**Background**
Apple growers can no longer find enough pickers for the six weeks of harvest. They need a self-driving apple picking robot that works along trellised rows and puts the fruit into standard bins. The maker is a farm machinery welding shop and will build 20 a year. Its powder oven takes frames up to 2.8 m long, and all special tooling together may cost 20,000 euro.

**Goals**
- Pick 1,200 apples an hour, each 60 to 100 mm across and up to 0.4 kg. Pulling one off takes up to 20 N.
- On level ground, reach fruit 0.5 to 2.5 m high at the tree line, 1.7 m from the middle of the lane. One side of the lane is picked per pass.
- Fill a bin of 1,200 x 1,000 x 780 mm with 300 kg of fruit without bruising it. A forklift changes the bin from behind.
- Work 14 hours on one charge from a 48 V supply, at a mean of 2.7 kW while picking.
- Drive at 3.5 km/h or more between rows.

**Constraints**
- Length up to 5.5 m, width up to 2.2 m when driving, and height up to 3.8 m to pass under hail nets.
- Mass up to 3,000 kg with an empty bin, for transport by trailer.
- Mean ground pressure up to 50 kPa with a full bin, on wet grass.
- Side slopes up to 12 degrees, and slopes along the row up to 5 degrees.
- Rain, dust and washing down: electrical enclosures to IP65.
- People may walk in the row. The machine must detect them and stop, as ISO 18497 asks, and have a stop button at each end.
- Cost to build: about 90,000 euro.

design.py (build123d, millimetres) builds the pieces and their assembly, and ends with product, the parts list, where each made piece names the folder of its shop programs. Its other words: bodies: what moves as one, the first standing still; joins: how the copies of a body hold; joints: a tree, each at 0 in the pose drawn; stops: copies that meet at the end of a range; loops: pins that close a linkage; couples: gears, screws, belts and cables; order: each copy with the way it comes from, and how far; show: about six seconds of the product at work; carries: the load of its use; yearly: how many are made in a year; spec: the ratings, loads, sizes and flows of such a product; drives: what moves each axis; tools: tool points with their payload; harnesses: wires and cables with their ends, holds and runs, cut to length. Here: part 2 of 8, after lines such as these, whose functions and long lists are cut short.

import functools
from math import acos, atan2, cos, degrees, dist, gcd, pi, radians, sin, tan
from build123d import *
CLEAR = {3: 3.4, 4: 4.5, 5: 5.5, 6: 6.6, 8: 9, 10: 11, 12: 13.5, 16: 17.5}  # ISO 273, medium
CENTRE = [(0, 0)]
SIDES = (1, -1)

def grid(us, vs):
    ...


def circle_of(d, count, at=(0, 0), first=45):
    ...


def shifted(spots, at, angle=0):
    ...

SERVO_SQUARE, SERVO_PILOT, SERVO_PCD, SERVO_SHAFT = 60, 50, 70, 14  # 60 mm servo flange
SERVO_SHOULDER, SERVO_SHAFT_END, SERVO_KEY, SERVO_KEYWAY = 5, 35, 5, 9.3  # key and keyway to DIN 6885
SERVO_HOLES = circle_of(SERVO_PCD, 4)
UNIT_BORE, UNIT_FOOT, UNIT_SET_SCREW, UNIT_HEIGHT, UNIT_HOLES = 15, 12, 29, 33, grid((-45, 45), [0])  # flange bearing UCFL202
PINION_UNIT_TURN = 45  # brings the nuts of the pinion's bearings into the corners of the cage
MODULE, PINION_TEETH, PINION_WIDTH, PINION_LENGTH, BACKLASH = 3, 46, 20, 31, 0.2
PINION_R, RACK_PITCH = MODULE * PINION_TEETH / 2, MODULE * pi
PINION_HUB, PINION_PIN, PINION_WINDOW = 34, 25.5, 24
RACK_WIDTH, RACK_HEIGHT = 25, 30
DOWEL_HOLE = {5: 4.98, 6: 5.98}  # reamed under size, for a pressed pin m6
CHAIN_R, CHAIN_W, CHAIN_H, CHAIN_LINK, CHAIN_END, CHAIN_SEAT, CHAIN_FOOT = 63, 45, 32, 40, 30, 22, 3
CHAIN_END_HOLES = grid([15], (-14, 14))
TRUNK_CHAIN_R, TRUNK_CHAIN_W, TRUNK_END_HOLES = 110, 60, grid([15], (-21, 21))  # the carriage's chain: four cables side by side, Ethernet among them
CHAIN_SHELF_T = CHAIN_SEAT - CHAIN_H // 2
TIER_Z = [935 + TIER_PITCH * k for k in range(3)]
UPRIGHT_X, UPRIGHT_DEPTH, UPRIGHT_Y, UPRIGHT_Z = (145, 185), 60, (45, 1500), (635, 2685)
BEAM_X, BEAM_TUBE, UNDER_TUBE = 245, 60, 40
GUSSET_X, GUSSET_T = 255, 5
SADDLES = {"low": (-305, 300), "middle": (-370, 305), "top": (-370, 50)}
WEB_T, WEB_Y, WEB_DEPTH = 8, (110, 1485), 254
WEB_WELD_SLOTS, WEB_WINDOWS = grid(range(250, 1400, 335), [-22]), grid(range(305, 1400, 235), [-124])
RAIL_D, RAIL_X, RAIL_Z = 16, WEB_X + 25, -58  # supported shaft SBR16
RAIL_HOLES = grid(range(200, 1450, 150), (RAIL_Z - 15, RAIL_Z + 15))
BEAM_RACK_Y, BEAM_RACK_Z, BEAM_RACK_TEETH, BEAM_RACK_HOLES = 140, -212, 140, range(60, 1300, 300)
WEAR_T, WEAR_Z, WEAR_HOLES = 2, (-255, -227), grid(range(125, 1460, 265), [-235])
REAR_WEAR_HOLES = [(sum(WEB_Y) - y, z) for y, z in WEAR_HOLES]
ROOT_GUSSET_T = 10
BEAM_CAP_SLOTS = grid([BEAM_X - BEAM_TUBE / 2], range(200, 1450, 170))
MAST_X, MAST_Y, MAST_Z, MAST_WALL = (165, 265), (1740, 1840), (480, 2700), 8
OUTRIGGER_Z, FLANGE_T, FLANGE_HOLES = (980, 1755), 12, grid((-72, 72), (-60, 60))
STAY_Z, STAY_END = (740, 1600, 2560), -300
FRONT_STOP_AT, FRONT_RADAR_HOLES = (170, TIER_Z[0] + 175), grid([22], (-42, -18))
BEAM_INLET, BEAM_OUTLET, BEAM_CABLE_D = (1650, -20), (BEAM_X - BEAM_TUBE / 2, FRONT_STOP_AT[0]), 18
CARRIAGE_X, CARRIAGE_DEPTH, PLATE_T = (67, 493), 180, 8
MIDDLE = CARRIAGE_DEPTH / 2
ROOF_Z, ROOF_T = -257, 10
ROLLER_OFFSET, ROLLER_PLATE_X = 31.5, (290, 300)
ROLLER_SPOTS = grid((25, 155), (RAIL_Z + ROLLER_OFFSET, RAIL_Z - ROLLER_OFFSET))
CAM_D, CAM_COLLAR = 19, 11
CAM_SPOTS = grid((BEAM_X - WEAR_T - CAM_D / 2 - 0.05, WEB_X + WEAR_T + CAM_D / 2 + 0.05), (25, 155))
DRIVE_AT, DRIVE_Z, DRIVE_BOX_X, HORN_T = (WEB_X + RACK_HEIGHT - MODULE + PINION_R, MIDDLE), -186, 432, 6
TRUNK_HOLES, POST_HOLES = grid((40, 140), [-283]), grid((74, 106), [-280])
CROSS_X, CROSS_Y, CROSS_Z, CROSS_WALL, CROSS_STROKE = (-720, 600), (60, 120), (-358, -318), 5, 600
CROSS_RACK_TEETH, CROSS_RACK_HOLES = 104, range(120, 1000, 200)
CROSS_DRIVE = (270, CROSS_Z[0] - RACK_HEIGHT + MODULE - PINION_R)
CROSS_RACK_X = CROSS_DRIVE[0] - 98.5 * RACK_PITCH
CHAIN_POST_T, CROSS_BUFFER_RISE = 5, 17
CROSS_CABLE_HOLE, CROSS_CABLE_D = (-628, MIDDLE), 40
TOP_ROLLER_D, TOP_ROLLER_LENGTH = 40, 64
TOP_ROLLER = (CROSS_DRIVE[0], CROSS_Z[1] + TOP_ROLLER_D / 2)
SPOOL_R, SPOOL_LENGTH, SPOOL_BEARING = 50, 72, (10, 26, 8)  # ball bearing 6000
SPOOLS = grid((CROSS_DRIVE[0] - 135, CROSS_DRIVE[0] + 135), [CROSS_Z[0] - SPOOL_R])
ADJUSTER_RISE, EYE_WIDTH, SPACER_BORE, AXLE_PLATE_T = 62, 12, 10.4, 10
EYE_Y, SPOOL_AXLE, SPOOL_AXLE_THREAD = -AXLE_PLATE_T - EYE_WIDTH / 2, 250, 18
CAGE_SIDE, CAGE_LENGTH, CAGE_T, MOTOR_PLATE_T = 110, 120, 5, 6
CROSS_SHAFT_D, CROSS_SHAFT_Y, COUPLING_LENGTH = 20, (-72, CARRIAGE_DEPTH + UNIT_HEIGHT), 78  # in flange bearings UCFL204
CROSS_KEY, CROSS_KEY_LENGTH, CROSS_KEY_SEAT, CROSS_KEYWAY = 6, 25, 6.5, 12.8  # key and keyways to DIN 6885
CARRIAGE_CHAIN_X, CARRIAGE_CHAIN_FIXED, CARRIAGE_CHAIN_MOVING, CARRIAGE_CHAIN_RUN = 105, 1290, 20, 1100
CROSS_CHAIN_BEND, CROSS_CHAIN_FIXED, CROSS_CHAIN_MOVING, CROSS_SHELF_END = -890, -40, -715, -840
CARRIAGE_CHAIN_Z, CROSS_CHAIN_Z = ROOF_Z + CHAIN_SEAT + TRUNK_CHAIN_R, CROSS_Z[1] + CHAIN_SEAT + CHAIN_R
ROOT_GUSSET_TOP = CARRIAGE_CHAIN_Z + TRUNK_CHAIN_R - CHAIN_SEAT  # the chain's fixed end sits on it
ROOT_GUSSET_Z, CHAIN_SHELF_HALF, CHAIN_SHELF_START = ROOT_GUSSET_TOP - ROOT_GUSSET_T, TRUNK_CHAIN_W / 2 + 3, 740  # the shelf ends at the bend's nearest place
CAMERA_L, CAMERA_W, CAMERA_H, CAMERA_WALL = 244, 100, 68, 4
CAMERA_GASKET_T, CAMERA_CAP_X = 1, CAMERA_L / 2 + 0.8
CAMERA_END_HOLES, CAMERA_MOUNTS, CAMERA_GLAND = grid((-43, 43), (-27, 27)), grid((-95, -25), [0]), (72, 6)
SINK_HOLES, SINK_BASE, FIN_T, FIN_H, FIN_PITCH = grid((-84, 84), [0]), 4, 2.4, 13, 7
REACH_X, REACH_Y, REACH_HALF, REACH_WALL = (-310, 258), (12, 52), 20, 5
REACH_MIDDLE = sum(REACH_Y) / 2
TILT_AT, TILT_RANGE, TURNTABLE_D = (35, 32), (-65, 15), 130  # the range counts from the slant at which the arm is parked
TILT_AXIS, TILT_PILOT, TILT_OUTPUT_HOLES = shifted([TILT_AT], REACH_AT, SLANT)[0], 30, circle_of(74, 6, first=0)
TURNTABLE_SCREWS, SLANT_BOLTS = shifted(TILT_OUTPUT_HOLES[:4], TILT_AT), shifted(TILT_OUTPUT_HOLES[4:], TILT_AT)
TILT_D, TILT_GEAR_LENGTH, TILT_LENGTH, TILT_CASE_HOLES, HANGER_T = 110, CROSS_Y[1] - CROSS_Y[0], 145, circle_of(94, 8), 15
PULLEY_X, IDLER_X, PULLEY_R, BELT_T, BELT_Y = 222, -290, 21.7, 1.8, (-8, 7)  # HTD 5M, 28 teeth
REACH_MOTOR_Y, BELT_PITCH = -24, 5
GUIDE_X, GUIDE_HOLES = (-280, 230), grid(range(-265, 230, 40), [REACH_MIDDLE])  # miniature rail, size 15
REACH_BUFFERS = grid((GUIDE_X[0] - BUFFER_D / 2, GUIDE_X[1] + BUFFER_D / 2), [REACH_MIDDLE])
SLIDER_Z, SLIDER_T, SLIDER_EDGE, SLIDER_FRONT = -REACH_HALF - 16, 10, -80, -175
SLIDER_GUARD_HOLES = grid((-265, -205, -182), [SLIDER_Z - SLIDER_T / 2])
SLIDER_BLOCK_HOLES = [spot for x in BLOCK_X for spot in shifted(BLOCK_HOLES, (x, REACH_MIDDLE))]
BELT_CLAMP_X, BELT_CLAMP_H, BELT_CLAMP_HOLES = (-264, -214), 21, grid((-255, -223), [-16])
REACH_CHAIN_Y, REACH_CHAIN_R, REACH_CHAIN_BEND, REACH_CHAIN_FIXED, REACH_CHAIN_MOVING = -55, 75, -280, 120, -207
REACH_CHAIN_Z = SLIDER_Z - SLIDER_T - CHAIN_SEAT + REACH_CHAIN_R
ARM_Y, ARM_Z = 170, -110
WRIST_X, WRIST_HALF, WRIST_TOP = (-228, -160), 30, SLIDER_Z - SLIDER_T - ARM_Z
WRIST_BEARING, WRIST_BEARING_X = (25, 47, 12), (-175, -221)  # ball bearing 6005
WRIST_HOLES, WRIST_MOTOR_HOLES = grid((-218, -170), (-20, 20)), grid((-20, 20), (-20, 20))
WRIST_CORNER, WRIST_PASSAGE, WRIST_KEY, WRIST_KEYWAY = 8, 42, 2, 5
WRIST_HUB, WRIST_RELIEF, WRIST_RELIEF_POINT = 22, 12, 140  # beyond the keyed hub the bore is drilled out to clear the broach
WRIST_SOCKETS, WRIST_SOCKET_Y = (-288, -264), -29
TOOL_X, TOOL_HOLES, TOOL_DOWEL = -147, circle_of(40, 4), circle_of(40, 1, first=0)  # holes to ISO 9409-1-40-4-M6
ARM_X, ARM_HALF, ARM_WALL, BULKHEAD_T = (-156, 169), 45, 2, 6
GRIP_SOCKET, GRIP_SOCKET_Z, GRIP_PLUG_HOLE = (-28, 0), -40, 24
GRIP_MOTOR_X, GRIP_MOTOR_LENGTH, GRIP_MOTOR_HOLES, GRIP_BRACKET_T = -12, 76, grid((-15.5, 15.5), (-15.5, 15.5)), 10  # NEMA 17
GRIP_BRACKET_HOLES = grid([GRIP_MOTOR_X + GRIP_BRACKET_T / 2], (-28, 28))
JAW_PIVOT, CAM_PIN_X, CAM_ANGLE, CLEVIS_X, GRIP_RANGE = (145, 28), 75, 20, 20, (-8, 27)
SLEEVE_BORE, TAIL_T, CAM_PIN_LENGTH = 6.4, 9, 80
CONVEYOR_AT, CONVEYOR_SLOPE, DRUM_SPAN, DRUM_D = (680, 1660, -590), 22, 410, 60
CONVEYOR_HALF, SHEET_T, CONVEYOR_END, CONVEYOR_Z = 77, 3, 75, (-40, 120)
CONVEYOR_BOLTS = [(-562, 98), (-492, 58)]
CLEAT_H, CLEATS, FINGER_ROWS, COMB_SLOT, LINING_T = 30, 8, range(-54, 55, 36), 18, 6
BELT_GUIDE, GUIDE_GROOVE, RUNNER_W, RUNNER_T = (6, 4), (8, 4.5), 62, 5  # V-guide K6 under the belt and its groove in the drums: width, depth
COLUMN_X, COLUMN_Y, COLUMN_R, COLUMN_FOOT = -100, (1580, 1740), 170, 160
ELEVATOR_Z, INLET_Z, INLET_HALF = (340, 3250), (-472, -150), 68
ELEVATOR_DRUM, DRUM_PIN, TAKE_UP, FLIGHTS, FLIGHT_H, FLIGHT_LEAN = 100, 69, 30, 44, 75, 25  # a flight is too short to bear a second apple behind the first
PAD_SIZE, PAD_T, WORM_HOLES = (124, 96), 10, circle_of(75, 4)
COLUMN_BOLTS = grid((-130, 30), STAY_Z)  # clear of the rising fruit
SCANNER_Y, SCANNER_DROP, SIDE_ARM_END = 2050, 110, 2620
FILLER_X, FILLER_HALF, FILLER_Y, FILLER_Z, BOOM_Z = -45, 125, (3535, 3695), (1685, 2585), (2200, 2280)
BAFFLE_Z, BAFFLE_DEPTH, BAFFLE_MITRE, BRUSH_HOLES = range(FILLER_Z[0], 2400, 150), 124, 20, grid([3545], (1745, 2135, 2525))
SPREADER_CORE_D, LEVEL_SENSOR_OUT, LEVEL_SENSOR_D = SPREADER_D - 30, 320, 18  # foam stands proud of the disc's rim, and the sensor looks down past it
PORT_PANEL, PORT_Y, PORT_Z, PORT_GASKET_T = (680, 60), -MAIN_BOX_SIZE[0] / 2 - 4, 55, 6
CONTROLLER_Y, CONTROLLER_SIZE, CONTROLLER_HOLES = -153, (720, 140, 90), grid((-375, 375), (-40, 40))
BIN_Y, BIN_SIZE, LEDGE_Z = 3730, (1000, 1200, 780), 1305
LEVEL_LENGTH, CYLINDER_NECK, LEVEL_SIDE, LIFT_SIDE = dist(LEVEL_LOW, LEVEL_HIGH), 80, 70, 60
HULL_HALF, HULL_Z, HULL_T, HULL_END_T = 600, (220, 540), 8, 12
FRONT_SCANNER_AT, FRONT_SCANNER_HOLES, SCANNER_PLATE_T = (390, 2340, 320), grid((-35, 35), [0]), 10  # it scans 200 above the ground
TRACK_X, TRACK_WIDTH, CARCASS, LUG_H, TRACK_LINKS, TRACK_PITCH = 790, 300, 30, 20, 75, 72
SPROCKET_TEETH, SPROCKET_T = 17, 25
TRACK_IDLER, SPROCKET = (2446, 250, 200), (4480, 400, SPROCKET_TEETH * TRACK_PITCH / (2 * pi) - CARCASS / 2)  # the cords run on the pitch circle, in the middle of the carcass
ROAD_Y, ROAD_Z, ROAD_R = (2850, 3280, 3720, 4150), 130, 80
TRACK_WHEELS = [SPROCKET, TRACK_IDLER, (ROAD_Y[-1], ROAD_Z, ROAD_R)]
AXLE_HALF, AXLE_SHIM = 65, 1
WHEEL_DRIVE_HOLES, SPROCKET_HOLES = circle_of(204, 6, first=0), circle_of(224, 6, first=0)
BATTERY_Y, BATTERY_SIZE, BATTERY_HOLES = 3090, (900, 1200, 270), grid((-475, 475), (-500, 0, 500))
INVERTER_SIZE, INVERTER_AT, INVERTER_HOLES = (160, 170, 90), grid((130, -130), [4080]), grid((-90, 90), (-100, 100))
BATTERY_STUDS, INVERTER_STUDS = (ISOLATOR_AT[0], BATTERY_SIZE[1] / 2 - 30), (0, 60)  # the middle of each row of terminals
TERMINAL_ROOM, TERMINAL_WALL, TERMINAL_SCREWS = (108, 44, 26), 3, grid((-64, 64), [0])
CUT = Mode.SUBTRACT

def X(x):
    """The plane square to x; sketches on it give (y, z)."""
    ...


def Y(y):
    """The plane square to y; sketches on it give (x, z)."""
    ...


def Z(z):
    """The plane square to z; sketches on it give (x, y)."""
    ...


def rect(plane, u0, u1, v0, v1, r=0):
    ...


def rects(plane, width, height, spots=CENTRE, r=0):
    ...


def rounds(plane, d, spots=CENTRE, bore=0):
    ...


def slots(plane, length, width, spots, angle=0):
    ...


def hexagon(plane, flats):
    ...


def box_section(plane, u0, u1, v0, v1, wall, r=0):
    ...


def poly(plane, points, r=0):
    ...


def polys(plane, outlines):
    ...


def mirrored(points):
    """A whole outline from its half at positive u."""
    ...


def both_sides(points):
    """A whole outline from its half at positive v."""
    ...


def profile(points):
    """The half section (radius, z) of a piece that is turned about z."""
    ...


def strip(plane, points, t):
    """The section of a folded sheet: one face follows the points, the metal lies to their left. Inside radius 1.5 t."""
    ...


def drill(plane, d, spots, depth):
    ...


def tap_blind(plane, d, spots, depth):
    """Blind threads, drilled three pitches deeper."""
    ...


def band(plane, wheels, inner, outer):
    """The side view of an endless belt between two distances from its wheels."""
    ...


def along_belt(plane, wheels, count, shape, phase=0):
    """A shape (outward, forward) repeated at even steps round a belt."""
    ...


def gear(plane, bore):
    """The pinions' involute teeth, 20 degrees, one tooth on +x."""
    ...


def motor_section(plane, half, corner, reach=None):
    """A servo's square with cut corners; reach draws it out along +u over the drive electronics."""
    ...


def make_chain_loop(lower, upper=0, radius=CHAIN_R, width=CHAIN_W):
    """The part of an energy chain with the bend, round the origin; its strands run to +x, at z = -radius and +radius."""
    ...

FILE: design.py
def make_carriage_chain(y, keep):
    """With the carriage at y."""
    with BuildPart() as p:
        add(make_chain_loop(*chain_strands(y), TRUNK_CHAIN_R, TRUNK_CHAIN_W))
        split(bisect_by=Plane.XY.offset(TRUNK_CHAIN_R - 40), keep=keep)
    return p.part


def make_chain_end(bundle, width=CHAIN_W, holes=CHAIN_END_HOLES):
    """The chain's end bracket, with its strain relief."""
    with BuildPart() as p:
        extrude(rect(X(0), -width / 2, width / 2, -CHAIN_SEAT, CHAIN_H / 2), CHAIN_END)
        drill(X(0), bundle, CENTRE, CHAIN_END)
        drill(Z(-CHAIN_SEAT), CLEAR[5], holes, CHAIN_FOOT)
        drill(Z(CHAIN_FOOT - CHAIN_SEAT), 10.5, holes, 2 * CHAIN_SEAT)
    return p.part


def make_camera_module():
    floor = CAMERA_WALL - CAMERA_H / 2
    with BuildPart() as p:
        extrude(rect(Z(floor), -100, 100, -25, 28), 45)
        extrude(rect(Z(-12), 100, 116, -36, 36), 24)
        extrude(rounds(X(116), 16, grid((-25, 25), [0])), 5)
        drill(Z(floor), 4, SINK_HOLES, 10)
    return p.part


def make_wrist_motor():
    """The flange lies on z = 0; its pilot holds the outer ring of the rear bearing."""
    with BuildPart() as p:
        extrude(rects(Z(0), 52, 52, r=5), -6)
        extrude(rounds(Z(0), WRIST_BEARING[1] - 0.04, bore=WRIST_PASSAGE), WRIST_BEARING_X[1] - WRIST_X[0])
        extrude(rounds(Z(-6), 42), -16)
        extrude(motor_section(Z(-22), 22, 12), -50)
        extrude(rounds(Y(WRIST_SOCKET_Y), 14, [(0, x - WRIST_X[0]) for x in WRIST_SOCKETS]), 8)
        drill(Z(0), 8.05, CENTRE, -16)
        drill(Z(0), CLEAR[4], WRIST_MOTOR_HOLES, -6)
    return p.part


def make_wrist_motor_shaft():
    with BuildPart() as p:
        extrude(rounds(Z(-15.9), 7.97), 40)  # slides into the wrist shaft, keyed and set in retaining compound
        extrude(rect(Z(8), 3, 4.8, -1, 1), 14)
    return p.part


def make_grip_motor():
    with BuildPart() as p:
        extrude(motor_section(Z(0), 21, 4), -GRIP_MOTOR_LENGTH)
        extrude(rounds(Z(0), 22), 20)
        extrude(rounds(Y(GRIP_SOCKET_Z), 14, [(0, GRIP_SOCKET[0] - GRIP_MOTOR_X)]), 20)
        drill(Z(20), 8.1, CENTRE, GRIP_RANGE[0] - 60)
        drill(Z(0), 3, GRIP_MOTOR_HOLES, -4.5)
    return p.part


def make_grip_rod():
    with BuildPart() as p:
        extrude(rounds(Z(-40), 8), 40 + CLEVIS_X - GRIP_MOTOR_X)
        extrude(rounds(Z(CLEVIS_X - GRIP_MOTOR_X), 4), 10)
    return p.part


def make_drum_axle(studs):
    """The fixed part of a conveyor drum: M12 studs on the drum motor, M8 holes on the idler."""
    with BuildPart() as p:
        collar, core = CONVEYOR_HALF - 3.9, 24 if studs else 8
        revolve(profile([(0, -CONVEYOR_HALF), (14, -CONVEYOR_HALF), (14, -collar), (10, -collar), (10, -60), (core, -60), (core, 60), (10, 60), (10, collar), (14, collar), (14, CONVEYOR_HALF), (0, CONVEYOR_HALF)]), Axis.Z)
        for side in SIDES:
            if studs:
                extrude(rounds(Z(side * CONVEYOR_HALF), 12), side * 19)
            else:
                drill(Z(side * CONVEYOR_HALF), 8, CENTRE, -side * 18)
    return p.part


def make_drum_shell():
    with BuildPart() as p:
        extrude(rounds(Z(0), DRUM_D, bore=20.1), CONVEYOR_HALF - 4, both=True)
        extrude(rounds(Z(0), DRUM_D - 11), 62, both=True, mode=CUT)
        extrude(rounds(Z(0), DRUM_D + 2, bore=DRUM_D - 2 * GUIDE_GROOVE[1]), GUIDE_GROOVE[0] / 2, both=True, mode=CUT)
    return p.part


def make_tier_belt():
    """The flanks of its V-guide, and of the drums' grooves, are drawn square"""
    wheels = [(0, 0, DRUM_D / 2), (-DRUM_SPAN, 0, DRUM_D / 2)]
    with BuildPart() as p:
        extrude(band(Y(-70), wheels, 0, 2), 140)
        extrude(band(Y(0), wheels, -BELT_GUIDE[1], 1), BELT_GUIDE[0] / 2, both=True)
        for y in FINGER_ROWS:
            extrude(along_belt(Y(y - 5), wheels, CLEATS, [(1, -5), (2 + CLEAT_H, -4), (2 + CLEAT_H, 4), (1, 5)]), 10)
    return p.part


def make_elevator_belt():
    """Its flights lean forward: past the head each apple rolls down the back of the flight ahead, and out over the sill."""
    wheels, lead = [(0, z, ELEVATOR_DRUM / 2) for z in ELEVATOR_Z], FLIGHT_H * tan(radians(FLIGHT_LEAN))
    with BuildPart() as p:
        extrude(band(Y(-60), wheels, 0, 3), 120)
        extrude(along_belt(Y(-60), wheels, FLIGHTS, [(1, -3), (FLIGHT_H, lead - 4), (FLIGHT_H - 2, lead + 1), (1, 3)]), 120)
    return p.part


def make_fruit_sensor():
    with BuildPart() as p:
        extrude(rounds(Z(-25), 12), 45)
        extrude(hexagon(Z(0), 17), 4)
    return p.part


def make_level_sensor():
    with BuildPart() as p:
        revolve(profile([(0, -14), (LEVEL_SENSOR_D / 2, -14), (LEVEL_SENSOR_D / 2, 30), (6, 30), (6, 40), (0, 40)]), Axis.Z)
        extrude(hexagon(Z(0), 24), 4)
    return p.part


def make_worm_gearmotor():
    """The output flange lies on z = 0, the motor points to -x."""
    with BuildPart() as p:
        extrude(rounds(Z(0), 92), 8)
        extrude(rounds(Z(8), 56), 14)
        extrude(rounds(Z(22), 62), 60)
        extrude(rect(Z(26), -18, 18, -82, 0, r=4), 52)
        extrude(rounds(X(-60), 36, [(-58, 52)]), 100)
        extrude(rounds(X(-190), 70, [(-58, 52)]), 135)
        extrude(rounds(X(-198), 14, [(-58, 52)]), 8)
        drill(Z(0), 30.1, CENTRE, 76)
        drill(Z(0), CLEAR[6], WORM_HOLES, 8)
    return p.part


def make_cylinder(length, side, eye, rod):
    """An electric cylinder along z from its rear eye, with the motor alongside toward +x."""
    with BuildPart() as p:
        gearing = CYLINDER_NECK + 50
        extrude(slots(Y(-15), 2 * eye + CYLINDER_NECK, 2 * eye, [(0, CYLINDER_NECK / 2)], 90), 30)
        extrude(rect(Z(CYLINDER_NECK), -side / 2, side * 1.5, -side / 2, side / 2, r=12), 50)
        extrude(rects(Z(gearing), side - 6, side - 6, r=8), length - gearing)
        extrude(rounds(Z(gearing), side - 6, [(side, 0)]), 130)
        extrude(rects(Z(length), side, side, r=4), -90)  # the rod's guide block
        extrude(rounds(Y(-side / 2 - 2), 8, grid((-side / 4, side / 4), (length - 75, length - 15))), side + 4)  # its screw heads
        extrude(rect(Z(gearing), -side / 2 - 4, 0, -12, 12), length - gearing - 90)  # the cover of the position sensor
        drill(Z(length), rod + 0.1, CENTRE, CYLINDER_NECK + 5 - length)
        drill(Y(-15), eye + 0.1, CENTRE, 30)
    return p.part


def make_cylinder_rod(start, end, eye, rod):
    with BuildPart() as p:
        extrude(rounds(Z(start), rod), end - start - 45)
        extrude(slots(Y(-15), 2 * eye + 40, 2 * eye, [(0, end - 20)], 90), 30)
        drill(Y(-15), eye + 0.1, [(0, end)], 30)
    return p.part


def make_strip_brush():
    with BuildPart() as p:
        extrude(poly(Z(0), both_sides([(0, 6), (-14, 6), (-14, 2), (SHEET_T + 2 - FILLER_HALF, 2)])), (FILLER_Z[1] - FILLER_Z[0]) / 2, both=True)
        drill(X(0), 5, [(0, z - BRUSH_HOLES[1][1]) for _, z in BRUSH_HOLES], -11)
    return p.part


def make_bin():
    width, length, height = BIN_SIZE
    floor, bays_long, bays_short = 130, range(-440, 441, 220), range(-330, 331, 220)
    with BuildPart() as p:
        extrude(rects(Z(0), width, length, r=30), height)
        extrude(rects(Z(floor), width - 70, length - 70, r=20), height, mode=CUT)
        extrude(rects(X(0), 380, 180, grid((-270, 270), [0])), width, both=True, mode=CUT)
        extrude(rects(Y(0), 290, 180, grid((-215, 215), [0])), length, both=True, mode=CUT)
        for side in SIDES:
            for plane, bays in ((X(side * width / 2), bays_long), (Y(side * length / 2), bays_short)):
                extrude(rects(plane, 185, 430, grid(bays, [365])), -side * 28, mode=CUT)
                extrude(rects(plane, 185, 65, grid(bays, (630, 715))), -side * 28, mode=CUT)
                extrude(rects(plane, 14, 370, grid([u + step for u in bays for step in (-50, 0, 50)], [365])), -side * 40, mode=CUT)
    return p.part


def make_track():
    """Staggered lugs outside, guide ridges inside; the pockets between its steel cores are drawn as one groove"""
    lug = [(CARCASS - 3, -25), (CARCASS + LUG_H - 1, -15), (CARCASS + LUG_H, 0), (CARCASS + LUG_H - 1, 15), (CARCASS - 3, 25)]
    with BuildPart() as p:
        extrude(band(X(-TRACK_WIDTH / 2), TRACK_WHEELS, 0, CARCASS), TRACK_WIDTH)
        for side, phase in zip(SIDES, (0.25, 0.75)):
            extrude(band(X(side * 16), TRACK_WHEELS, -22, 1), side * 14)
            extrude(along_belt(X(side * 2), TRACK_WHEELS, TRACK_LINKS, lug, phase), side * (TRACK_WIDTH / 2 - 2))
        extrude(band(X(-13), TRACK_WHEELS, -1, 20), 26, mode=CUT)
    return p.part


def make_road_wheel():
    with BuildPart() as p:
        revolve(profile([(20.05, -58), (ROAD_R, -58, 4), (ROAD_R, -34), (54, -32), (54, 32), (ROAD_R, 34), (ROAD_R, 58, 4), (20.05, 58)]), Axis.Z)
    return p.part


def make_wheel_axle(yoke=0):
    """The fixed part of a road wheel; with a yoke, of the track's idler."""
    with BuildPart() as p:
        revolve(profile([(0, -AXLE_HALF), (28, -AXLE_HALF), (28, -58.1), (20, -58.1), (20, 58.1), (28, 58.1), (28, AXLE_HALF), (0, AXLE_HALF)]), Axis.Z)
        for side in SIDES:
            if yoke:
                extrude(poly(X(-20), [(u, side * v) for u, v in ((0, 58.1), (70, 58.1), (70, 33), (yoke, 33), (yoke, AXLE_HALF), (0, AXLE_HALF))]), 40)
            drill(Z(side * AXLE_HALF), 16, CENTRE, -side * 35)
    return p.part


def make_track_idler():
    r = TRACK_IDLER[2]
    with BuildPart() as p:
        revolve(profile([(20.05, -58), (50, -58), (60, -8), (r - 30, -8), (r - 25, -14), (r, -14), (r, 14), (r - 25, 14), (r - 30, 8), (60, 8), (50, 58), (20.05, 58)]), Axis.Z)
    return p.part


def make_wheel_drive():
    """Motor, brake and fixed flange; z = 0 is the hull's outer face."""
    with BuildPart() as p:
        revolve(profile([(0, -270), (85, -270, 10), (85, 0), (116, 0), (116, 22), (85, 22), (85, 100), (60, 100), (60, 220), (0, 220)]), Axis.Z)
        drill(Z(0), 12, WHEEL_DRIVE_HOLES, 22)
    return p.part


def make_wheel_hub():
    seat = TRACK_X - HULL_HALF - SPROCKET_T / 2
    with BuildPart() as p:
        revolve(profile([(60.05, 100.1), (95, 100.1), (95, seat - 22), (126, seat - 22), (126, seat), (95, seat), (95, 270, 12), (0, 270), (0, 220.1), (60.05, 220.1)]), Axis.Z)
        drill(Z(seat), 12, SPROCKET_HOLES, -22)
    return p.part


def make_battery():
    with BuildPart() as p:
        extrude(rects(Z(0), *BATTERY_SIZE[:2], r=15), BATTERY_SIZE[2])
        extrude(rects(Z(0), BATTERY_SIZE[0] + 100, BATTERY_SIZE[1] - 100), 12)
        drill(Z(0), 10, BATTERY_HOLES, 12)  # ISO 273, coarse
        drill(Z(BATTERY_SIZE[2]), 4, shifted(TERMINAL_SCREWS, BATTERY_STUDS), -11)
    return p.part


def make_flanged_unit(size, foot, holes):
    """An electronic unit in its case, on a foot plate with holes for M6."""
    with BuildPart() as p:
        extrude(rects(Z(0), *foot, r=5), 8)
        extrude(rects(Z(8), *size[:2], r=8), size[2] - 8)
        drill(Z(0), CLEAR[6], holes, 8)
    return p.part


def make_inverter():
    with BuildPart() as p:
        add(make_flanged_unit(INVERTER_SIZE, (200, 220), INVERTER_HOLES))
        drill(Z(INVERTER_SIZE[2]), 4, shifted(TERMINAL_SCREWS, INVERTER_STUDS), -11)
    return p.part


def make_controller():
    with BuildPart() as p:
        add(make_flanged_unit(CONTROLLER_SIZE, (CONTROLLER_SIZE[0] + 60, CONTROLLER_SIZE[1]), CONTROLLER_HOLES))
        extrude(rects(Y(PORT_Y - CONTROLLER_Y), *PORT_PANEL, [(0, PORT_Z - SHEET_T)], r=8), 20)
    return p.part


def make_stop_button():
    with BuildPart() as p:
        revolve(profile([(0, -40), (8, -40), (8, 0), (15, 0), (15, 10), (9, 10), (9, 18), (20, 18), (20, 30, 6), (0, 30)]), Axis.Z)
    return p.part


def make_panel_unit(d, cap):
    """A socket or switch on a threaded bush, under its weather cap; the panel's face is z = 0."""
    r = d / 2
    with BuildPart() as p:
        revolve(profile([(0, -45), (r, -45), (r, 0), (r + 6, 0), (r + 6, 5), (r + 3, 5), (r + 3, cap, 3), (0, cap)]), Axis.Z)
    return p.part


def make_lamp():
    with BuildPart() as p:
        revolve(profile([(0, -18), (5, -18), (5, 0), (30, 0), (30, 30), (27, 30), (25, 95, 18), (0, 95)]), Axis.Z)
    return p.part


def make_radar():
    with BuildPart() as p:
        extrude(rect(Y(-20), -60, 60, 0, 90, r=8), 40)
        extrude(rounds(Z(0), 10), -18)
    return p.part


def make_front_radar():
    """It looks out of the lowest beam's open end"""
    wall = BEAM_X - BEAM_TUBE + 3
    with BuildPart() as p:
        extrude(rects(Y(0), 40, 40, [(wall + 20, -BEAM_TUBE / 2)], r=3), 83)
        drill(X(wall), 5, FRONT_RADAR_HOLES, 9)
    return p.part


def scanner_head(top):
    """The half section of a laser scanner, from the face that bears it; it scans 120 from there."""
    return [(55, top, 6), (55, top + 95), (42, top + 100), (50, top + 140), (50, top + 150, 4), (0, top + 150)]


def make_scanner():
    """It hangs from a ball mount, and looks between the strands of the lowest cross chain; z points away from the face that bears it."""
    with BuildPart() as p:
        revolve(profile([(0, -18), (5, -18), (5, 0), (30, 0), (30, 8), (12, 10), (12, 22), (20, 26, 4), (20, 97, 4), (12, 101), (12, SCANNER_DROP), *scanner_head(SCANNER_DROP)]), Axis.Z)
    return p.part


def make_front_scanner():
    """It looks under ladder and conveyors, into the arms' side of the row and along the path ahead"""
    with BuildPart() as p:
        revolve(profile([(0, 0), *scanner_head(0)]), Axis.Z)
        drill(Z(0), 6, FRONT_SCANNER_HOLES, 12)
    return p.part


# ================================================================ ladder
def make_upright():
    with BuildPart() as p:
        extrude(box_section(Z(UPRIGHT_Z[0]), *UPRIGHT_X, 0, UPRIGHT_DEPTH, 3), UPRIGHT_Z[1] - UPRIGHT_Z[0])
    return p.part


def make_beam_tube(side):
    """The upper one has the holes for the front radar and the leads that run in it."""
    with BuildPart() as p:
        extrude(box_section(Y(0), -side, 0, -side, 0, 3), MAST_Y[0])
        if side == BEAM_TUBE:
            drill(X(-side), CLEAR[5], FRONT_RADAR_HOLES, 3)
            drill(X(-side), BEAM_CABLE_D, [BEAM_INLET], 3)
            drill(Z(0), BEAM_CABLE_D, shifted([BEAM_OUTLET], (-BEAM_X, 0)), -3)
    return p.part


def make_gusset(saddle):
    """Ties both tubes of a beam to an upright."""
    low, high = SADDLES[saddle]
    root, under, below = UPRIGHT_X[1], BEAM_X - UNDER_TUBE, -BEAM_TUBE - UNDER_TUBE
    with BuildPart() as p:
        extrude(poly(Y(0), [(root, low + 10), (GUSSET_X, low + (10 if saddle == "low" else 70)), (GUSSET_X, max(high - 68, 45)), (root, high - 5)]), GUSSET_T)
        extrude(rect(Y(0), root, BEAM_X + 0.2, -BEAM_TUBE - 0.2, 0), GUSSET_T, mode=CUT)
        extrude(rect(Y(0), under - 0.7, BEAM_X + 0.7, below - 0.7, -BEAM_TUBE), GUSSET_T, mode=CUT)
    return p.part


def make_strap(saddle):
    with BuildPart() as p:
        extrude(rect(X(GUSSET_X), -12, UPRIGHT_DEPTH + 3, *SADDLES[saddle], r=12), GUSSET_T)
    return p.part


def make_beam_web():
    rack_holes = [(BEAM_RACK_Y + y, BEAM_RACK_Z) for y in BEAM_RACK_HOLES]
    with BuildPart() as p:
        extrude(rect(X(BEAM_X), *WEB_Y, -WEB_DEPTH, 0, r=4), WEB_T)
        extrude(slots(X(BEAM_X), 205, 22, WEB_WELD_SLOTS), WEB_T, mode=CUT)
        extrude(slots(X(BEAM_X), 155, 32, WEB_WINDOWS), WEB_T, mode=CUT)
        drill(X(BEAM_X), 4, RAIL_HOLES, WEB_T)  # M4 in the rail's 5.5 holes leaves room to line it up
        drill(X(BEAM_X), 4, WEAR_HOLES + REAR_WEAR_HOLES, WEB_T)
        drill(X(BEAM_X), CLEAR[6], rack_holes[2:3], WEB_T)
        extrude(slots(X(BEAM_X), 10, CLEAR[6], rack_holes[:2] + rack_holes[3:]), WEB_T, mode=CUT)  # the acetal grows from its middle screw
    return p.part


def make_wear_strip():
    """The cam followers' track; its slots let the web grow."""
    with BuildPart() as p:
        extrude(rect(X(0), *WEB_Y, *WEAR_Z, r=3), WEAR_T)
        extrude(slots(X(0), 6, CLEAR[4], WEAR_HOLES), WEAR_T, mode=CUT)
    return p.part


def make_beam_cap():
    with BuildPart() as p:
        extrude(rect(Z(0), BEAM_X - BEAM_TUBE + 3, BEAM_X - 3, *WEB_Y, r=4), SHEET_T)
        extrude(slots(Z(0), 110, 22, BEAM_CAP_SLOTS, 90), SHEET_T, mode=CUT)
    return p.part


def make_root_gusset():
    """Lies level behind a beam, leads the cross slide's thrust into the mast's flank, and bears the chain's fixed end"""
    back, front, rear = BEAM_X - BEAM_TUBE, UPRIGHT_Y[1], UPRIGHT_Y[1] + UPRIGHT_DEPTH
    seat = [(CARRIAGE_CHAIN_X - CHAIN_SHELF_HALF, CARRIAGE_CHAIN_FIXED + dy, 100) for dy in (50, -30)]
    with BuildPart() as p:
        extrude(poly(Z(ROOT_GUSSET_Z), [(back, 700), (back, MAST_Y[0]), (MAST_X[0], MAST_Y[0]), (MAST_X[0], MAST_Y[0] + 50), (85, MAST_Y[0] + 50, 30), (85, front - 80, 100), *seat, (back - 8, 700)]), ROOT_GUSSET_T)
        extrude(rect(Z(ROOT_GUSSET_Z), *UPRIGHT_X, front - 0.3, rear + 0.3), ROOT_GUSSET_T, mode=CUT)
        drill(Z(ROOT_GUSSET_Z), 5, shifted(TRUNK_END_HOLES, (CARRIAGE_CHAIN_X, CARRIAGE_CHAIN_FIXED), 90), ROOT_GUSSET_T)
    return p.part


def make_root_web():
    """Carries the beam's web on from the second upright to the mast"""
    start, low = UPRIGHT_Y[1] + UPRIGHT_DEPTH, 2 - BEAM_TUBE - UNDER_TUBE
    with BuildPart() as p:
        extrude(poly(X(BEAM_X), [(start, 0), (start, low), (MAST_Y[0] - 85, low, 20), (MAST_Y[0] - 10, -200), (MAST_Y[0], -200), (MAST_Y[0], 0)]), WEB_T)
    return p.part


def make_buffer_seat(length):
    with BuildPart() as p:
        extrude(rounds(Z(0), 35), -length)
        tap_blind(Z(0), 8, CENTRE, -16)
    return p.part


def make_rack(teeth, holes):
    """Along x with its back on z = 0; it begins and ends in the middle of a tooth."""
    line, slope = RACK_HEIGHT - MODULE, tan(radians(20))
    half = RACK_PITCH / 4 + BACKLASH / 2
    gap = mirrored([(half - 1.25 * MODULE * slope, line - 1.25 * MODULE), (half + MODULE * slope, RACK_HEIGHT)])
    with BuildPart() as p:
        extrude(rect(X(0), -RACK_WIDTH / 2, RACK_WIDTH / 2, 0, RACK_HEIGHT), teeth * RACK_PITCH)
        extrude(polys(Y(-RACK_WIDTH / 2), [shifted(gap, ((k + 0.5) * RACK_PITCH, 0)) for k in range(teeth)]), RACK_WIDTH, mode=CUT)
        tap_blind(Z(0), 6, grid(holes, [0]), 15)
    return p.part


def make_chain_shelf():
    """The chain's upper strand lies on it"""
    left, right = (CARRIAGE_CHAIN_X + side * CHAIN_SHELF_HALF for side in (-1, 1))
    beam, start, end = BEAM_X - BEAM_TUBE, CHAIN_SHELF_START, CARRIAGE_CHAIN_FIXED - 2
    with BuildPart() as p:
        extrude(poly(Z(ROOT_GUSSET_TOP), [(left, start, 10), (beam, start), (beam, start + 60), (right, start + 110, 20), (right, end, 3), (left, end, 3)]), CHAIN_SHELF_T)
    return p.part


def make_mast():
    with BuildPart() as p:
        extrude(box_section(Z(MAST_Z[0]), *MAST_X, *MAST_Y, MAST_WALL), MAST_Z[1] - MAST_Z[0])
        for z in TIER_Z:
            drill(Y(MAST_Y[0]), 8, shifted(CONVEYOR_BOLTS, (CONVEYOR_AT[0], CONVEYOR_AT[2] + z), -CONVEYOR_SLOPE), MAST_WALL)
    return p.part


def make_joint_flange():
    """One half of the bolted joint between mast and outrigger."""
    with BuildPart() as p:
        extrude(rects(Y(0), 190, 166, r=12), FLANGE_T)
        drill(Y(0), CLEAR[12], FLANGE_HOLES, FLANGE_T)
    return p.part


def make_column_stay():
    screws = [(COLUMN_X + x, 0) for x, _ in COLUMN_BOLTS[::len(STAY_Z)]]
    with BuildPart() as p:
        extrude(box_section(X(STAY_END), MAST_Y[0], MAST_Y[0] + 60, -20, 20, 4), MAST_X[0] - STAY_END)
        drill(Y(MAST_Y[0]), CLEAR[6], screws, 4)
        drill(Y(MAST_Y[0] + 60), 11.5, screws, -4)  # the heads pass, and bear on the near wall
    return p.part


# ================================================================ carriage
def make_carriage_plate():
    left, right = CARRIAGE_X
    top = ROOF_Z - ROOF_T
    with BuildPart() as p:
        extrude(poly(Y(0), [(left, top, 0), (left, -425, 40), (110, -500, 60), (200, -560), (345, -560), (right, -412), (right, top, 0)], 20), PLATE_T)
        extrude(slots(Y(0), 19, CLEAR[10], SPOOLS, 90), PLATE_T, mode=CUT)
        for axis, turn in ((TOP_ROLLER, 0), (CROSS_DRIVE, PINION_UNIT_TURN)):
            drill(Y(0), 25, [axis], PLATE_T)
            drill(Y(0), CLEAR[10], shifted(UNIT_HOLES, axis, turn), PLATE_T)
        drill(Y(0), 10, shifted(SERVO_HOLES, CROSS_DRIVE), PLATE_T)  # the key reaches the servo's screws through these
        keyed, bolted = dist(SERVO_HOLES[0], (0, 0)), UNIT_HOLES[1][0]  # two of them run into the bolt holes as slots
        extrude(slots(Y(0), bolted - keyed + CLEAR[10], CLEAR[10], shifted([(s * (keyed + bolted) / 2, 0) for s in SIDES], CROSS_DRIVE, PINION_UNIT_TURN), PINION_UNIT_TURN), PLATE_T, mode=CUT)
        drill(Y(0), 9, grid((CROSS_DRIVE[0] - 70, CROSS_DRIVE[0], CROSS_DRIVE[0] + 70), [-355]), PLATE_T)
        drill(Y(0), 7, [(462, -288), (474, -312), (140, -498), (168, -516)], PLATE_T)
    return p.part


def make_carriage_roof():
    with BuildPart() as p:
        extrude(rect(Z(ROOF_Z), *CARRIAGE_X, 0, CARRIAGE_DEPTH), -ROOF_T)
        extrude(rect(Z(ROOF_Z), 88, 212, 64, 162, r=12), -ROOF_T, mode=CUT)
        drill(Z(ROOF_Z), 96, [DRIVE_AT], -ROOF_T)
        drill(Z(ROOF_Z), CAM_COLLAR, CAM_SPOTS, -ROOF_T)
        drill(Z(ROOF_Z), 5, shifted(TRUNK_END_HOLES, (CARRIAGE_CHAIN_X, CARRIAGE_CHAIN_MOVING), 90), -ROOF_T)
    return p.part

def make_end_wall():
    """Closes the carriage above the cross rail, and meets the rail's buffers."""
    with BuildPart() as p:
        extrude(rect(X(0), PLATE_T, CARRIAGE_DEPTH - PLATE_T, CROSS_Z[1] + 5, ROOF_Z - ROOF_T), PLATE_T)
        drill(X(0), 20, TRUNK_HOLES, PLATE_T)
        drill(X(0), 6, POST_HOLES, PLATE_T)
    return p.part


def make_horn():
    """A side of the drive box; it rises to the roller plate."""
    back = ROLLER_PLATE_X[1]
    with BuildPart() as p:
        extrude(poly(Y(0), [(back - 3, ROOF_Z), (DRIVE_BOX_X, ROOF_Z), (DRIVE_BOX_X, DRIVE_Z), (375, DRIVE_Z, 8), (316, -56, 4), (back, -56), (back, -112, 3), (258, -140, 5), (258, -172, 5), (back - 3, -180, 6)]), HORN_T)
        extrude(rect(Y(0), 314, 392, -245, -203, r=9), HORN_T, mode=CUT)
        drill(Y(0), 6, [(307, -196), *grid([402], (-196, -247))], HORN_T)
    return p.part


def make_drive_wall():
    with BuildPart() as p:
        extrude(rect(X(DRIVE_BOX_X), HORN_T, CARRIAGE_DEPTH - HORN_T, ROOF_Z, DRIVE_Z - MOTOR_PLATE_T), -HORN_T)
        extrude(rect(X(DRIVE_BOX_X), 30, CARRIAGE_DEPTH - 30, -245, -204, r=9), -HORN_T, mode=CUT)
    return p.part


def servo_seat(plane, at):
    """The pilot and screw holes for a servo, through a motor plate."""
    drill(plane, SERVO_PILOT + 0.3, [at], MOTOR_PLATE_T)
    drill(plane, CLEAR[5], shifted(SERVO_HOLES, at), MOTOR_PLATE_T)


def make_drive_plate():
    with BuildPart() as p:
        extrude(rect(Z(DRIVE_Z), ROLLER_PLATE_X[1], DRIVE_BOX_X, HORN_T, CARRIAGE_DEPTH - HORN_T), -MOTOR_PLATE_T)
        servo_seat(Z(DRIVE_Z - MOTOR_PLATE_T), DRIVE_AT)
    return p.part


def make_roller_plate():
    t = ROLLER_PLATE_X[1] - ROLLER_PLATE_X[0]
    with BuildPart() as p:
        extrude(rect(X(ROLLER_PLATE_X[0]), -10, CARRIAGE_DEPTH + 10, RAIL_Z - 50, RAIL_Z + 50, r=8), t)
        extrude(rects(X(ROLLER_PLATE_X[0]), 80, 50, [(MIDDLE, RAIL_Z)], r=10), t, mode=CUT)
        drill(X(ROLLER_PLATE_X[0]), CLEAR[10], ROLLER_SPOTS, t)
    return p.part


def make_cage_side():
    half = CAGE_SIDE / 2
    with BuildPart() as p:
        extrude(rect(Z(half), -half, half - CAGE_T, -CAGE_LENGTH, 0), -CAGE_T)
        extrude(rect(Z(half), -33, 30, 18 - CAGE_LENGTH, -18, r=8), -CAGE_T, mode=CUT)
    return p.part


def make_cage_flange():
    with BuildPart() as p:
        extrude(rects(Y(0), CAGE_SIDE + 10, CAGE_SIDE + 10, r=10), MOTOR_PLATE_T)
        servo_seat(Y(0), (0, 0))
    return p.part


def make_adjuster_bracket():
    with BuildPart() as p:
        extrude(strip(Y(0), [(-27, 34), (-27, 0), (27, 0), (27, 34)], 4), 2 * EYE_Y)
        drill(Z(0), CLEAR[10], [(0, EYE_Y)], 4)
    return p.part


def make_axle_plate():
    """Covers the axle's slot, and stands the eye bolt off so that a socket fits its nut."""
    with BuildPart() as p:
        extrude(slots(Y(0), 50, 30, [(0, 5)], 90), -AXLE_PLATE_T)
        drill(Y(0), 10.2, CENTRE, -AXLE_PLATE_T)
    return p.part


def make_chain_post():
    shelf = CROSS_CHAIN_Z + CHAIN_R - CHAIN_SEAT
    with BuildPart() as p:
        extrude(strip(Y(MIDDLE - 26), [(CARRIAGE_X[0], CROSS_Z[1] + 5), (CARRIAGE_X[0], shelf), (CROSS_CHAIN_FIXED + 2, shelf)], CHAIN_POST_T), 52)
        drill(X(CARRIAGE_X[0]), CLEAR[6], POST_HOLES, -CHAIN_POST_T)
        drill(Z(shelf), 5, shifted(CHAIN_END_HOLES, (CROSS_CHAIN_FIXED, MIDDLE)), -CHAIN_POST_T)
    return p.part


def pinion_blank(bore):
    r, tip = bore / 2, PINION_R + MODULE
    with BuildPart() as p:
        revolve(profile([(r + 0.5, 0), (tip, 0), (tip, PINION_WIDTH), (PINION_HUB / 2, PINION_WIDTH), (PINION_HUB / 2, PINION_LENGTH),
                         (r + 0.5, PINION_LENGTH), (r, PINION_LENGTH - 0.5), (r, 0.5)]), Axis.Z)
    return p.part


def make_pinion(keyed):
    """Keyed on the carriage's servo, or pinned on the cross slide's shaft."""
    with BuildPart() as p:
        add(pinion_blank(SERVO_SHAFT if keyed else CROSS_SHAFT_D))
        extrude(rounds(Z(0), 3 * PINION_R, bore=PINION_HUB), PINION_WIDTH, mode=CUT)
        extrude(gear(Z(0), PINION_HUB), PINION_WIDTH)
        drill(Z(0), PINION_WINDOW, circle_of(80, 6, first=0), PINION_WIDTH)
        if keyed:
            extrude(rect(Z(0), 0, SERVO_KEYWAY, -SERVO_KEY / 2, SERVO_KEY / 2), PINION_LENGTH, mode=CUT)
        else:
            drill(X(-PINION_HUB / 2), 6, [(0, PINION_PIN)], PINION_HUB)
    return p.part


def make_shaft(length, pin=None, d=UNIT_BORE, pin_d=5):
    """Bright bar for the flange bearings; one that drives has the hole for a cross pin."""
    with BuildPart() as p:
        extrude(rounds(Z(0), d), length)
        chamfer(p.edges().filter_by(GeomType.CIRCLE), 1)
        if pin:
            drill(X(-d), DOWEL_HOLE[pin_d], [(0, pin)], 2 * d)
    return p.part


def make_cross_shaft():
    """Its key seat is open toward the coupling."""
    start, end = CROSS_SHAFT_Y
    with BuildPart() as p:
        add(make_shaft(end - start, MIDDLE - PINION_WIDTH / 2 + PINION_PIN - start, CROSS_SHAFT_D, 6))
        extrude(slots(X(-CROSS_KEY_SEAT), 2 * (CROSS_KEY_LENGTH + 1), CROSS_KEY, CENTRE, 90), -CROSS_KEY, mode=CUT)
    return p.part


def make_spool_axle():
    """Bright bar h9: the bearings sit on its plain middle, and only the ends are threaded."""
    with BuildPart() as p:
        extrude(rounds(Z(0), SPOOL_BEARING[0]), SPOOL_AXLE / 2, both=True)
        chamfer(p.edges().filter_by(GeomType.CIRCLE), 1)
    return p.part


def make_top_roller():
    """It carries no torque: two sleeves keep it in the middle of its plain shaft."""
    with BuildPart() as p:
        extrude(rounds(Z(0), TOP_ROLLER_D, bore=UNIT_BORE), TOP_ROLLER_LENGTH / 2, both=True)
        chamfer(p.edges().filter_by(GeomType.CIRCLE), 0.5)
    return p.part


def make_spool():
    """Carries the cross rail between its flanges; the rack passes through its waist."""
    end, flank, seat = SPOOL_LENGTH / 2, (CROSS_Y[1] - CROSS_Y[0]) / 2 + 0.2, SPOOL_BEARING[1] / 2 - 0.04
    half = [(18, 14.5), (SPOOL_R, 14.5), (SPOOL_R, flank), (SPOOL_R + 8, flank), (SPOOL_R + 8, end), (seat + 0.5, end), (seat, end - 0.5), (seat, end - SPOOL_BEARING[2]), (10, end - SPOOL_BEARING[2])]
    with BuildPart() as p:
        revolve(profile(half + [(r, -z) for r, z in reversed(half)]), Axis.Z)
    return p.part


# ================================================================ camera
def make_camera_arm():
    with BuildPart() as p:
        extrude(poly(Y(0), [(-215, -32), (-150, -32), (-8, -16), (-8, 16), (-215, 16)], 8), -6)
        drill(Y(0), CLEAR[6], CAMERA_MOUNTS, -6)
    return p.part


def camera_room():
    """The inside of the camera's case: it leaves screw lands in the corners and a thicker wall toward the carriage."""
    w, h = CAMERA_W / 2 - CAMERA_WALL, CAMERA_H / 2 - CAMERA_WALL
    return poly(X(0), both_sides([(w - 4, h - 9), (w - 13, h), (13 - w, h), (-w, h - 13)]))


def make_camera_case():
    """An extruded section."""
    h = CAMERA_H / 2 - CAMERA_WALL
    with BuildPart() as p:
        extrude(rects(X(0), CAMERA_W, CAMERA_H), CAMERA_L / 2, both=True)
        extrude(camera_room(), CAMERA_L / 2, both=True, mode=CUT)
        for side in SIDES:
            tap_blind(X(side * CAMERA_L / 2), 4, CAMERA_END_HOLES, -side * 10)
        drill(Y(CAMERA_W / 2), 6, CAMERA_MOUNTS, -2 * CAMERA_WALL)
        drill(Y(-CAMERA_W / 2), 16, [CAMERA_GLAND], CAMERA_WALL)
        drill(Z(h), 4, SINK_HOLES, CAMERA_WALL)
        drill(Z(-h), CLEAR[4], SINK_HOLES, -CAMERA_WALL)
    return p.part


def make_camera_gasket():
    with BuildPart() as p:
        extrude(rects(X(0), CAMERA_W, CAMERA_H, r=2), CAMERA_GASKET_T)
        extrude(camera_room(), CAMERA_GASKET_T, mode=CUT)
        drill(X(0), CLEAR[4], CAMERA_END_HOLES, CAMERA_GASKET_T)
    return p.part


def make_heat_sink(width, fins, holes):
    """A finned profile, sawn to the camera's width."""
    with BuildPart() as p:
        extrude(rect(Y(-CAMERA_W / 2), -width / 2, width / 2, 0, SINK_BASE), CAMERA_W)
        extrude(rects(Y(-CAMERA_W / 2), FIN_T, FIN_H, [(FIN_PITCH * (k - (fins - 1) / 2), SINK_BASE + FIN_H / 2) for k in range(fins)]), CAMERA_W)
        drill(Z(0), CLEAR[4], holes, SINK_BASE)
    return p.part


def make_camera_bezel():
    """The front cap with its sun visor."""
    with BuildPart() as p:
        extrude(rects(X(0), CAMERA_W, CAMERA_H, r=2), 8)
        extrude(poly(Z(17), [(7, -36, 0), (62, -36), (62, 36), (7, 36, 0)], 14), 3)
        for side in SIDES:
            extrude(poly(Y(side * 33 - 1.5), [(7, 33), (7, 19), (44, 19)]), 3)
        extrude(rects(X(0), 72, 22, r=4), 8, mode=CUT)
        extrude(rects(X(8), 82, 31), -2, mode=CUT)
        drill(X(0), CLEAR[4], CAMERA_END_HOLES, 8)
    return p.part


def make_camera_window():
    with BuildPart() as p:
        extrude(rects(X(6), 80, 29), 2)
    return p.part


# ================================================================ cross slide and reach unit
def make_cross_rail():
    rack_holes = [(CROSS_RACK_X + x, MIDDLE) for x in CROSS_RACK_HOLES]
    with BuildPart() as p:
        extrude(box_section(X(CROSS_X[0]), *CROSS_Y, *CROSS_Z, CROSS_WALL), CROSS_X[1] - CROSS_X[0])
        drill(Z(CROSS_Z[0]), CLEAR[6], rack_holes[2:3], CROSS_WALL)
        drill(Z(CROSS_Z[0]), 8, rack_holes[:2] + rack_holes[3:], CROSS_WALL)  # the acetal grows from its middle screw
        drill(Z(CROSS_Z[1]), 14, rack_holes, -CROSS_WALL)
        drill(Z(CROSS_Z[1]), CROSS_CABLE_D, [CROSS_CABLE_HOLE], -CROSS_WALL)
        drill(Z(CROSS_Z[1]), 5, shifted(CHAIN_END_HOLES, (CROSS_CHAIN_MOVING, MIDDLE)), -CROSS_WALL)
    return p.part


def make_cross_chain_shelf():
    """Carries the chain's lower strand beyond the rail's tail."""
    with BuildPart() as p:
        extrude(rect(Z(CROSS_Z[1]), CROSS_SHELF_END, CROSS_CHAIN_MOVING - 0.5, *CROSS_Y, r=3), CHAIN_SHELF_T)
    return p.part


def make_cross_buffer_lug():
    with BuildPart() as p:
        extrude(poly(X(0), mirrored([(24, -CROSS_BUFFER_RISE), (20, 16, 8)])), 15)
        drill(X(0), 8, CENTRE, 15)
    return p.part


def make_tilt_hanger():
    """Hangs from the back of the cross rail's head, and carries the tilt actuator."""
    x, z = TILT_AXIS
    back, r, top = Y(CROSS_Y[1]), TILT_D / 2, CROSS_Z[1] - 6
    with BuildPart() as p:
        extrude(rounds(back, TILT_D, [TILT_AXIS]), HANGER_T)
        extrude(poly(back, [(x - r, z), (x + r, z), (CROSS_X[1] - 8, top, 6), (x - r + 15, top, 6)]), HANGER_T)
        drill(back, 74.3, [TILT_AXIS], HANGER_T)
        drill(back, CLEAR[5], shifted(TILT_CASE_HOLES, TILT_AXIS), HANGER_T)
    return p.part


def make_slant_plate():
    """The turntable behind the reach beam; it lies on the tilt actuator's output."""
    with BuildPart() as p:
        extrude(rounds(Y(REACH_Y[1]), TURNTABLE_D, [TILT_AT], bore=TILT_PILOT + 0.3), PLATE_T)
        drill(Y(REACH_Y[1]), CLEAR[6], TURNTABLE_SCREWS + SLANT_BOLTS, PLATE_T)
    return p.part


def make_reach_beam():
    with BuildPart() as p:
        extrude(box_section(X(REACH_X[0]), *REACH_Y, -REACH_HALF, REACH_HALF, REACH_WALL), REACH_X[1] - REACH_X[0])
        drill(Z(-REACH_HALF), 3, GUIDE_HOLES, REACH_WALL)
        drill(Z(-REACH_HALF), 5, REACH_BUFFERS, REACH_WALL)
        drill(Y(REACH_Y[1]), CLEAR[6], SLANT_BOLTS, -REACH_WALL)
        drill(Y(REACH_Y[0]), 12, SLANT_BOLTS, REACH_WALL)  # the heads pass, and bear on the far wall
        drill(Y(REACH_Y[0]), 12, [(IDLER_X, 0)], 2 * REACH_HALF)  # the play round the idler's screw tensions the belt
    return p.part


def make_reach_end_plate():
    with BuildPart() as p:
        extrude(rect(X(REACH_X[1]), REACH_MOTOR_Y - 6, REACH_Y[1] + 6, -40, 40, r=5), MOTOR_PLATE_T)
    return p.part


def make_reach_motor_plate():
    with BuildPart() as p:
        extrude(poly(Y(REACH_MOTOR_Y), [(REACH_X[1], -35), (REACH_X[1], 35), (PULLEY_X - 33, 35, 8), (PULLEY_X - 33, -35, 8)]), MOTOR_PLATE_T)
        servo_seat(Y(REACH_MOTOR_Y), (PULLEY_X, 0))
    return p.part


def make_reach_chain_bracket():
    shelf = REACH_CHAIN_Z + REACH_CHAIN_R - CHAIN_SEAT
    with BuildPart() as p:
        extrude(strip(X(REACH_CHAIN_FIXED + 2), [(REACH_MIDDLE, REACH_HALF), (REACH_MIDDLE, shelf), (SLIDER_EDGE, shelf)], 5), 50)
        drill(Z(shelf), 5, shifted(CHAIN_END_HOLES, (REACH_CHAIN_FIXED, REACH_CHAIN_Y)), -5)
    return p.part


def make_slider_plate():
    front, far = WRIST_X[1], ARM_Y + WRIST_HALF
    with BuildPart() as p:
        extrude(poly(Z(SLIDER_Z), [(GUIDE_X[0], SLIDER_EDGE), (SLIDER_FRONT, SLIDER_EDGE), (SLIDER_FRONT, 70, 20), (front, 125, 20), (front, far, 4), (WRIST_X[0], far, 4), (WRIST_X[0], 125, 20), (GUIDE_X[0], 60, 10)]), -SLIDER_T)
        drill(Z(SLIDER_Z), CLEAR[3], SLIDER_BLOCK_HOLES, -SLIDER_T)
        drill(Z(SLIDER_Z), CLEAR[5], shifted(WRIST_HOLES, (0, ARM_Y)), -SLIDER_T)
        drill(Z(SLIDER_Z), 4, BELT_CLAMP_HOLES, -SLIDER_T)
        tap_blind(Y(SLIDER_EDGE), 4, SLIDER_GUARD_HOLES, 11)
        drill(Z(SLIDER_Z), 5, shifted(CHAIN_END_HOLES, (REACH_CHAIN_MOVING, REACH_CHAIN_Y)), -SLIDER_T)
    return p.part


def make_slider_guard():
    """Keeps twigs from the cable under the slider."""
    with BuildPart() as p:
        extrude(poly(Y(SLIDER_EDGE), [(-292, SLIDER_Z + 4), (-155, SLIDER_Z + 4), (-148, -92), (-228, -152)], 10), -SHEET_T)
        drill(Y(SLIDER_EDGE), CLEAR[4], SLIDER_GUARD_HOLES, -SHEET_T)
    return p.part


def make_belt_clamp():
    """Both ends of the belt slide in from the side, each with five teeth in the grooves."""
    grooves = [(x + BELT_PITCH / 2, 0.6 - PULLEY_R) for x in range(*BELT_CLAMP_X, BELT_PITCH)]
    with BuildPart() as p:
        extrude(rect(Z(SLIDER_Z), *BELT_CLAMP_X, -22, BELT_Y[1] + 1), BELT_CLAMP_H)
        extrude(rect(Y(BELT_Y[0]), *BELT_CLAMP_X, -PULLEY_R - BELT_T, 0.2 - PULLEY_R), 20, mode=CUT)
        drill(Y(BELT_Y[0]), 3.3, grooves, 20)
        drill(Z(SLIDER_Z), CLEAR[4], BELT_CLAMP_HOLES, BELT_CLAMP_H)
    return p.part


# ================================================================ wrist and gripper
def make_wrist_housing():
    length, seat = WRIST_X[1] - WRIST_X[0], WRIST_BEARING_X[0] + WRIST_BEARING[2] - WRIST_X[0]
    with BuildPart() as p:
        extrude(poly(X(WRIST_X[0]), mirrored([(WRIST_HALF, -WRIST_HALF, WRIST_CORNER), (WRIST_HALF, WRIST_TOP)])), length)
        drill(X(WRIST_X[0]), WRIST_BEARING[1], CENTRE, seat)
        chamfer(p.faces().sort_by(Axis.X)[0].inner_wires()[0].edges(), 0.5)
        drill(X(WRIST_X[0]), WRIST_PASSAGE, CENTRE, length)
        tap_blind(X(WRIST_X[0]), 4, WRIST_MOTOR_HOLES, 12)
        tap_blind(Z(WRIST_TOP), 5, WRIST_HOLES, -12)
    return p.part


def make_wrist_shaft():
    """z = 0 is the face of the tool flange."""
    shoulder, groove = WRIST_BEARING_X[0] + WRIST_BEARING[2] - TOOL_X, WRIST_BEARING_X[1] - TOOL_X
    seat, relief, hub = WRIST_BEARING[0] / 2, WRIST_RELIEF / 2, groove - 4 + WRIST_HUB
    cone = (relief - 4) / tan(radians(WRIST_RELIEF_POINT / 2))
    with BuildPart() as p:
        revolve(profile([(4, hub), (relief, hub + cone), (relief, 0), (27.5, 0), (28, -0.5), (28, -8), (14.5, -8), (14.5, shoulder), (seat, shoulder), (seat, groove), (11.95, groove), (11.95, groove - 1.3),
                         (seat, groove - 1.3), (seat, groove - 3.5), (seat - 0.5, groove - 4), (4.5, groove - 4), (4, groove - 3.5)]), Axis.Z)  # groove to DIN 471
        extrude(rect(Z(0), 0, WRIST_KEYWAY, -WRIST_KEY / 2, WRIST_KEY / 2), groove - 4, mode=CUT)
        drill(Z(0), 6, TOOL_HOLES, -8)
        drill(Z(0), DOWEL_HOLE[6], TOOL_DOWEL, -8)
    return p.part


def make_arm_bulkhead():
    """Welded into the arm's rear end."""
    side = 2 * (ARM_HALF - ARM_WALL) - 0.2
    with BuildPart() as p:
        extrude(rects(Z(0), side, side), BULKHEAD_T)
        drill(Z(0), CLEAR[6], TOOL_HOLES, BULKHEAD_T)
        drill(Z(0), 6.2, TOOL_DOWEL, BULKHEAD_T)
        drill(Z(0), 10, grid([31], (-31, 31)), BULKHEAD_T)  # drains
    return p.part


def make_arm_tube():
    with BuildPart() as p:
        extrude(box_section(X(ARM_X[0]), -ARM_HALF, ARM_HALF, -ARM_HALF, ARM_HALF, ARM_WALL), ARM_X[1] - ARM_X[0])
        drill(Z(-ARM_HALF), 6.2, [(JAW_PIVOT[0], side * JAW_PIVOT[1]) for side in SIDES], 2 * ARM_HALF)
        drill(Z(-ARM_HALF), CLEAR[4], GRIP_BRACKET_HOLES, ARM_WALL)
        drill(Z(-ARM_HALF), GRIP_PLUG_HOLE, [GRIP_SOCKET], ARM_WALL)
    return p.part


def make_grip_bracket():
    floor = ARM_WALL - ARM_HALF
    with BuildPart() as p:
        extrude(poly(X(GRIP_MOTOR_X), mirrored([(38, floor, 2), (38, -20, 10), (24, 25, 6)])), GRIP_BRACKET_T)
        drill(X(GRIP_MOTOR_X), 22.4, CENTRE, GRIP_BRACKET_T)
        drill(X(GRIP_MOTOR_X), CLEAR[3], GRIP_MOTOR_HOLES, GRIP_BRACKET_T)
        tap_blind(Z(floor), 4, GRIP_BRACKET_HOLES, 12)
    return p.part


def make_clevis():
    """A cross-head: its cheeks slide between the arm's walls, and keep side loads off the actuator's rod."""
    gap, half, shoe = TAIL_T + 1, TAIL_T + 7, ARM_HALF - ARM_WALL - 0.3
    with BuildPart() as p:
        extrude(poly(Z(0), both_sides([(CLEVIS_X, 8), (CAM_PIN_X - 10, 8, 8), (CAM_PIN_X - 10, shoe), (CAM_PIN_X + 10, shoe)]), 3), half, both=True)
        extrude(rect(Z(0), CLEVIS_X + 14, CAM_PIN_X + 10, -ARM_HALF, ARM_HALF), gap, both=True, mode=CUT)
        drill(Z(-half), 6, [(CAM_PIN_X, 0)], 2 * half)
        drill(X(CLEVIS_X), 5, CENTRE, 14)  # for a heat-set insert M4
    return p.part
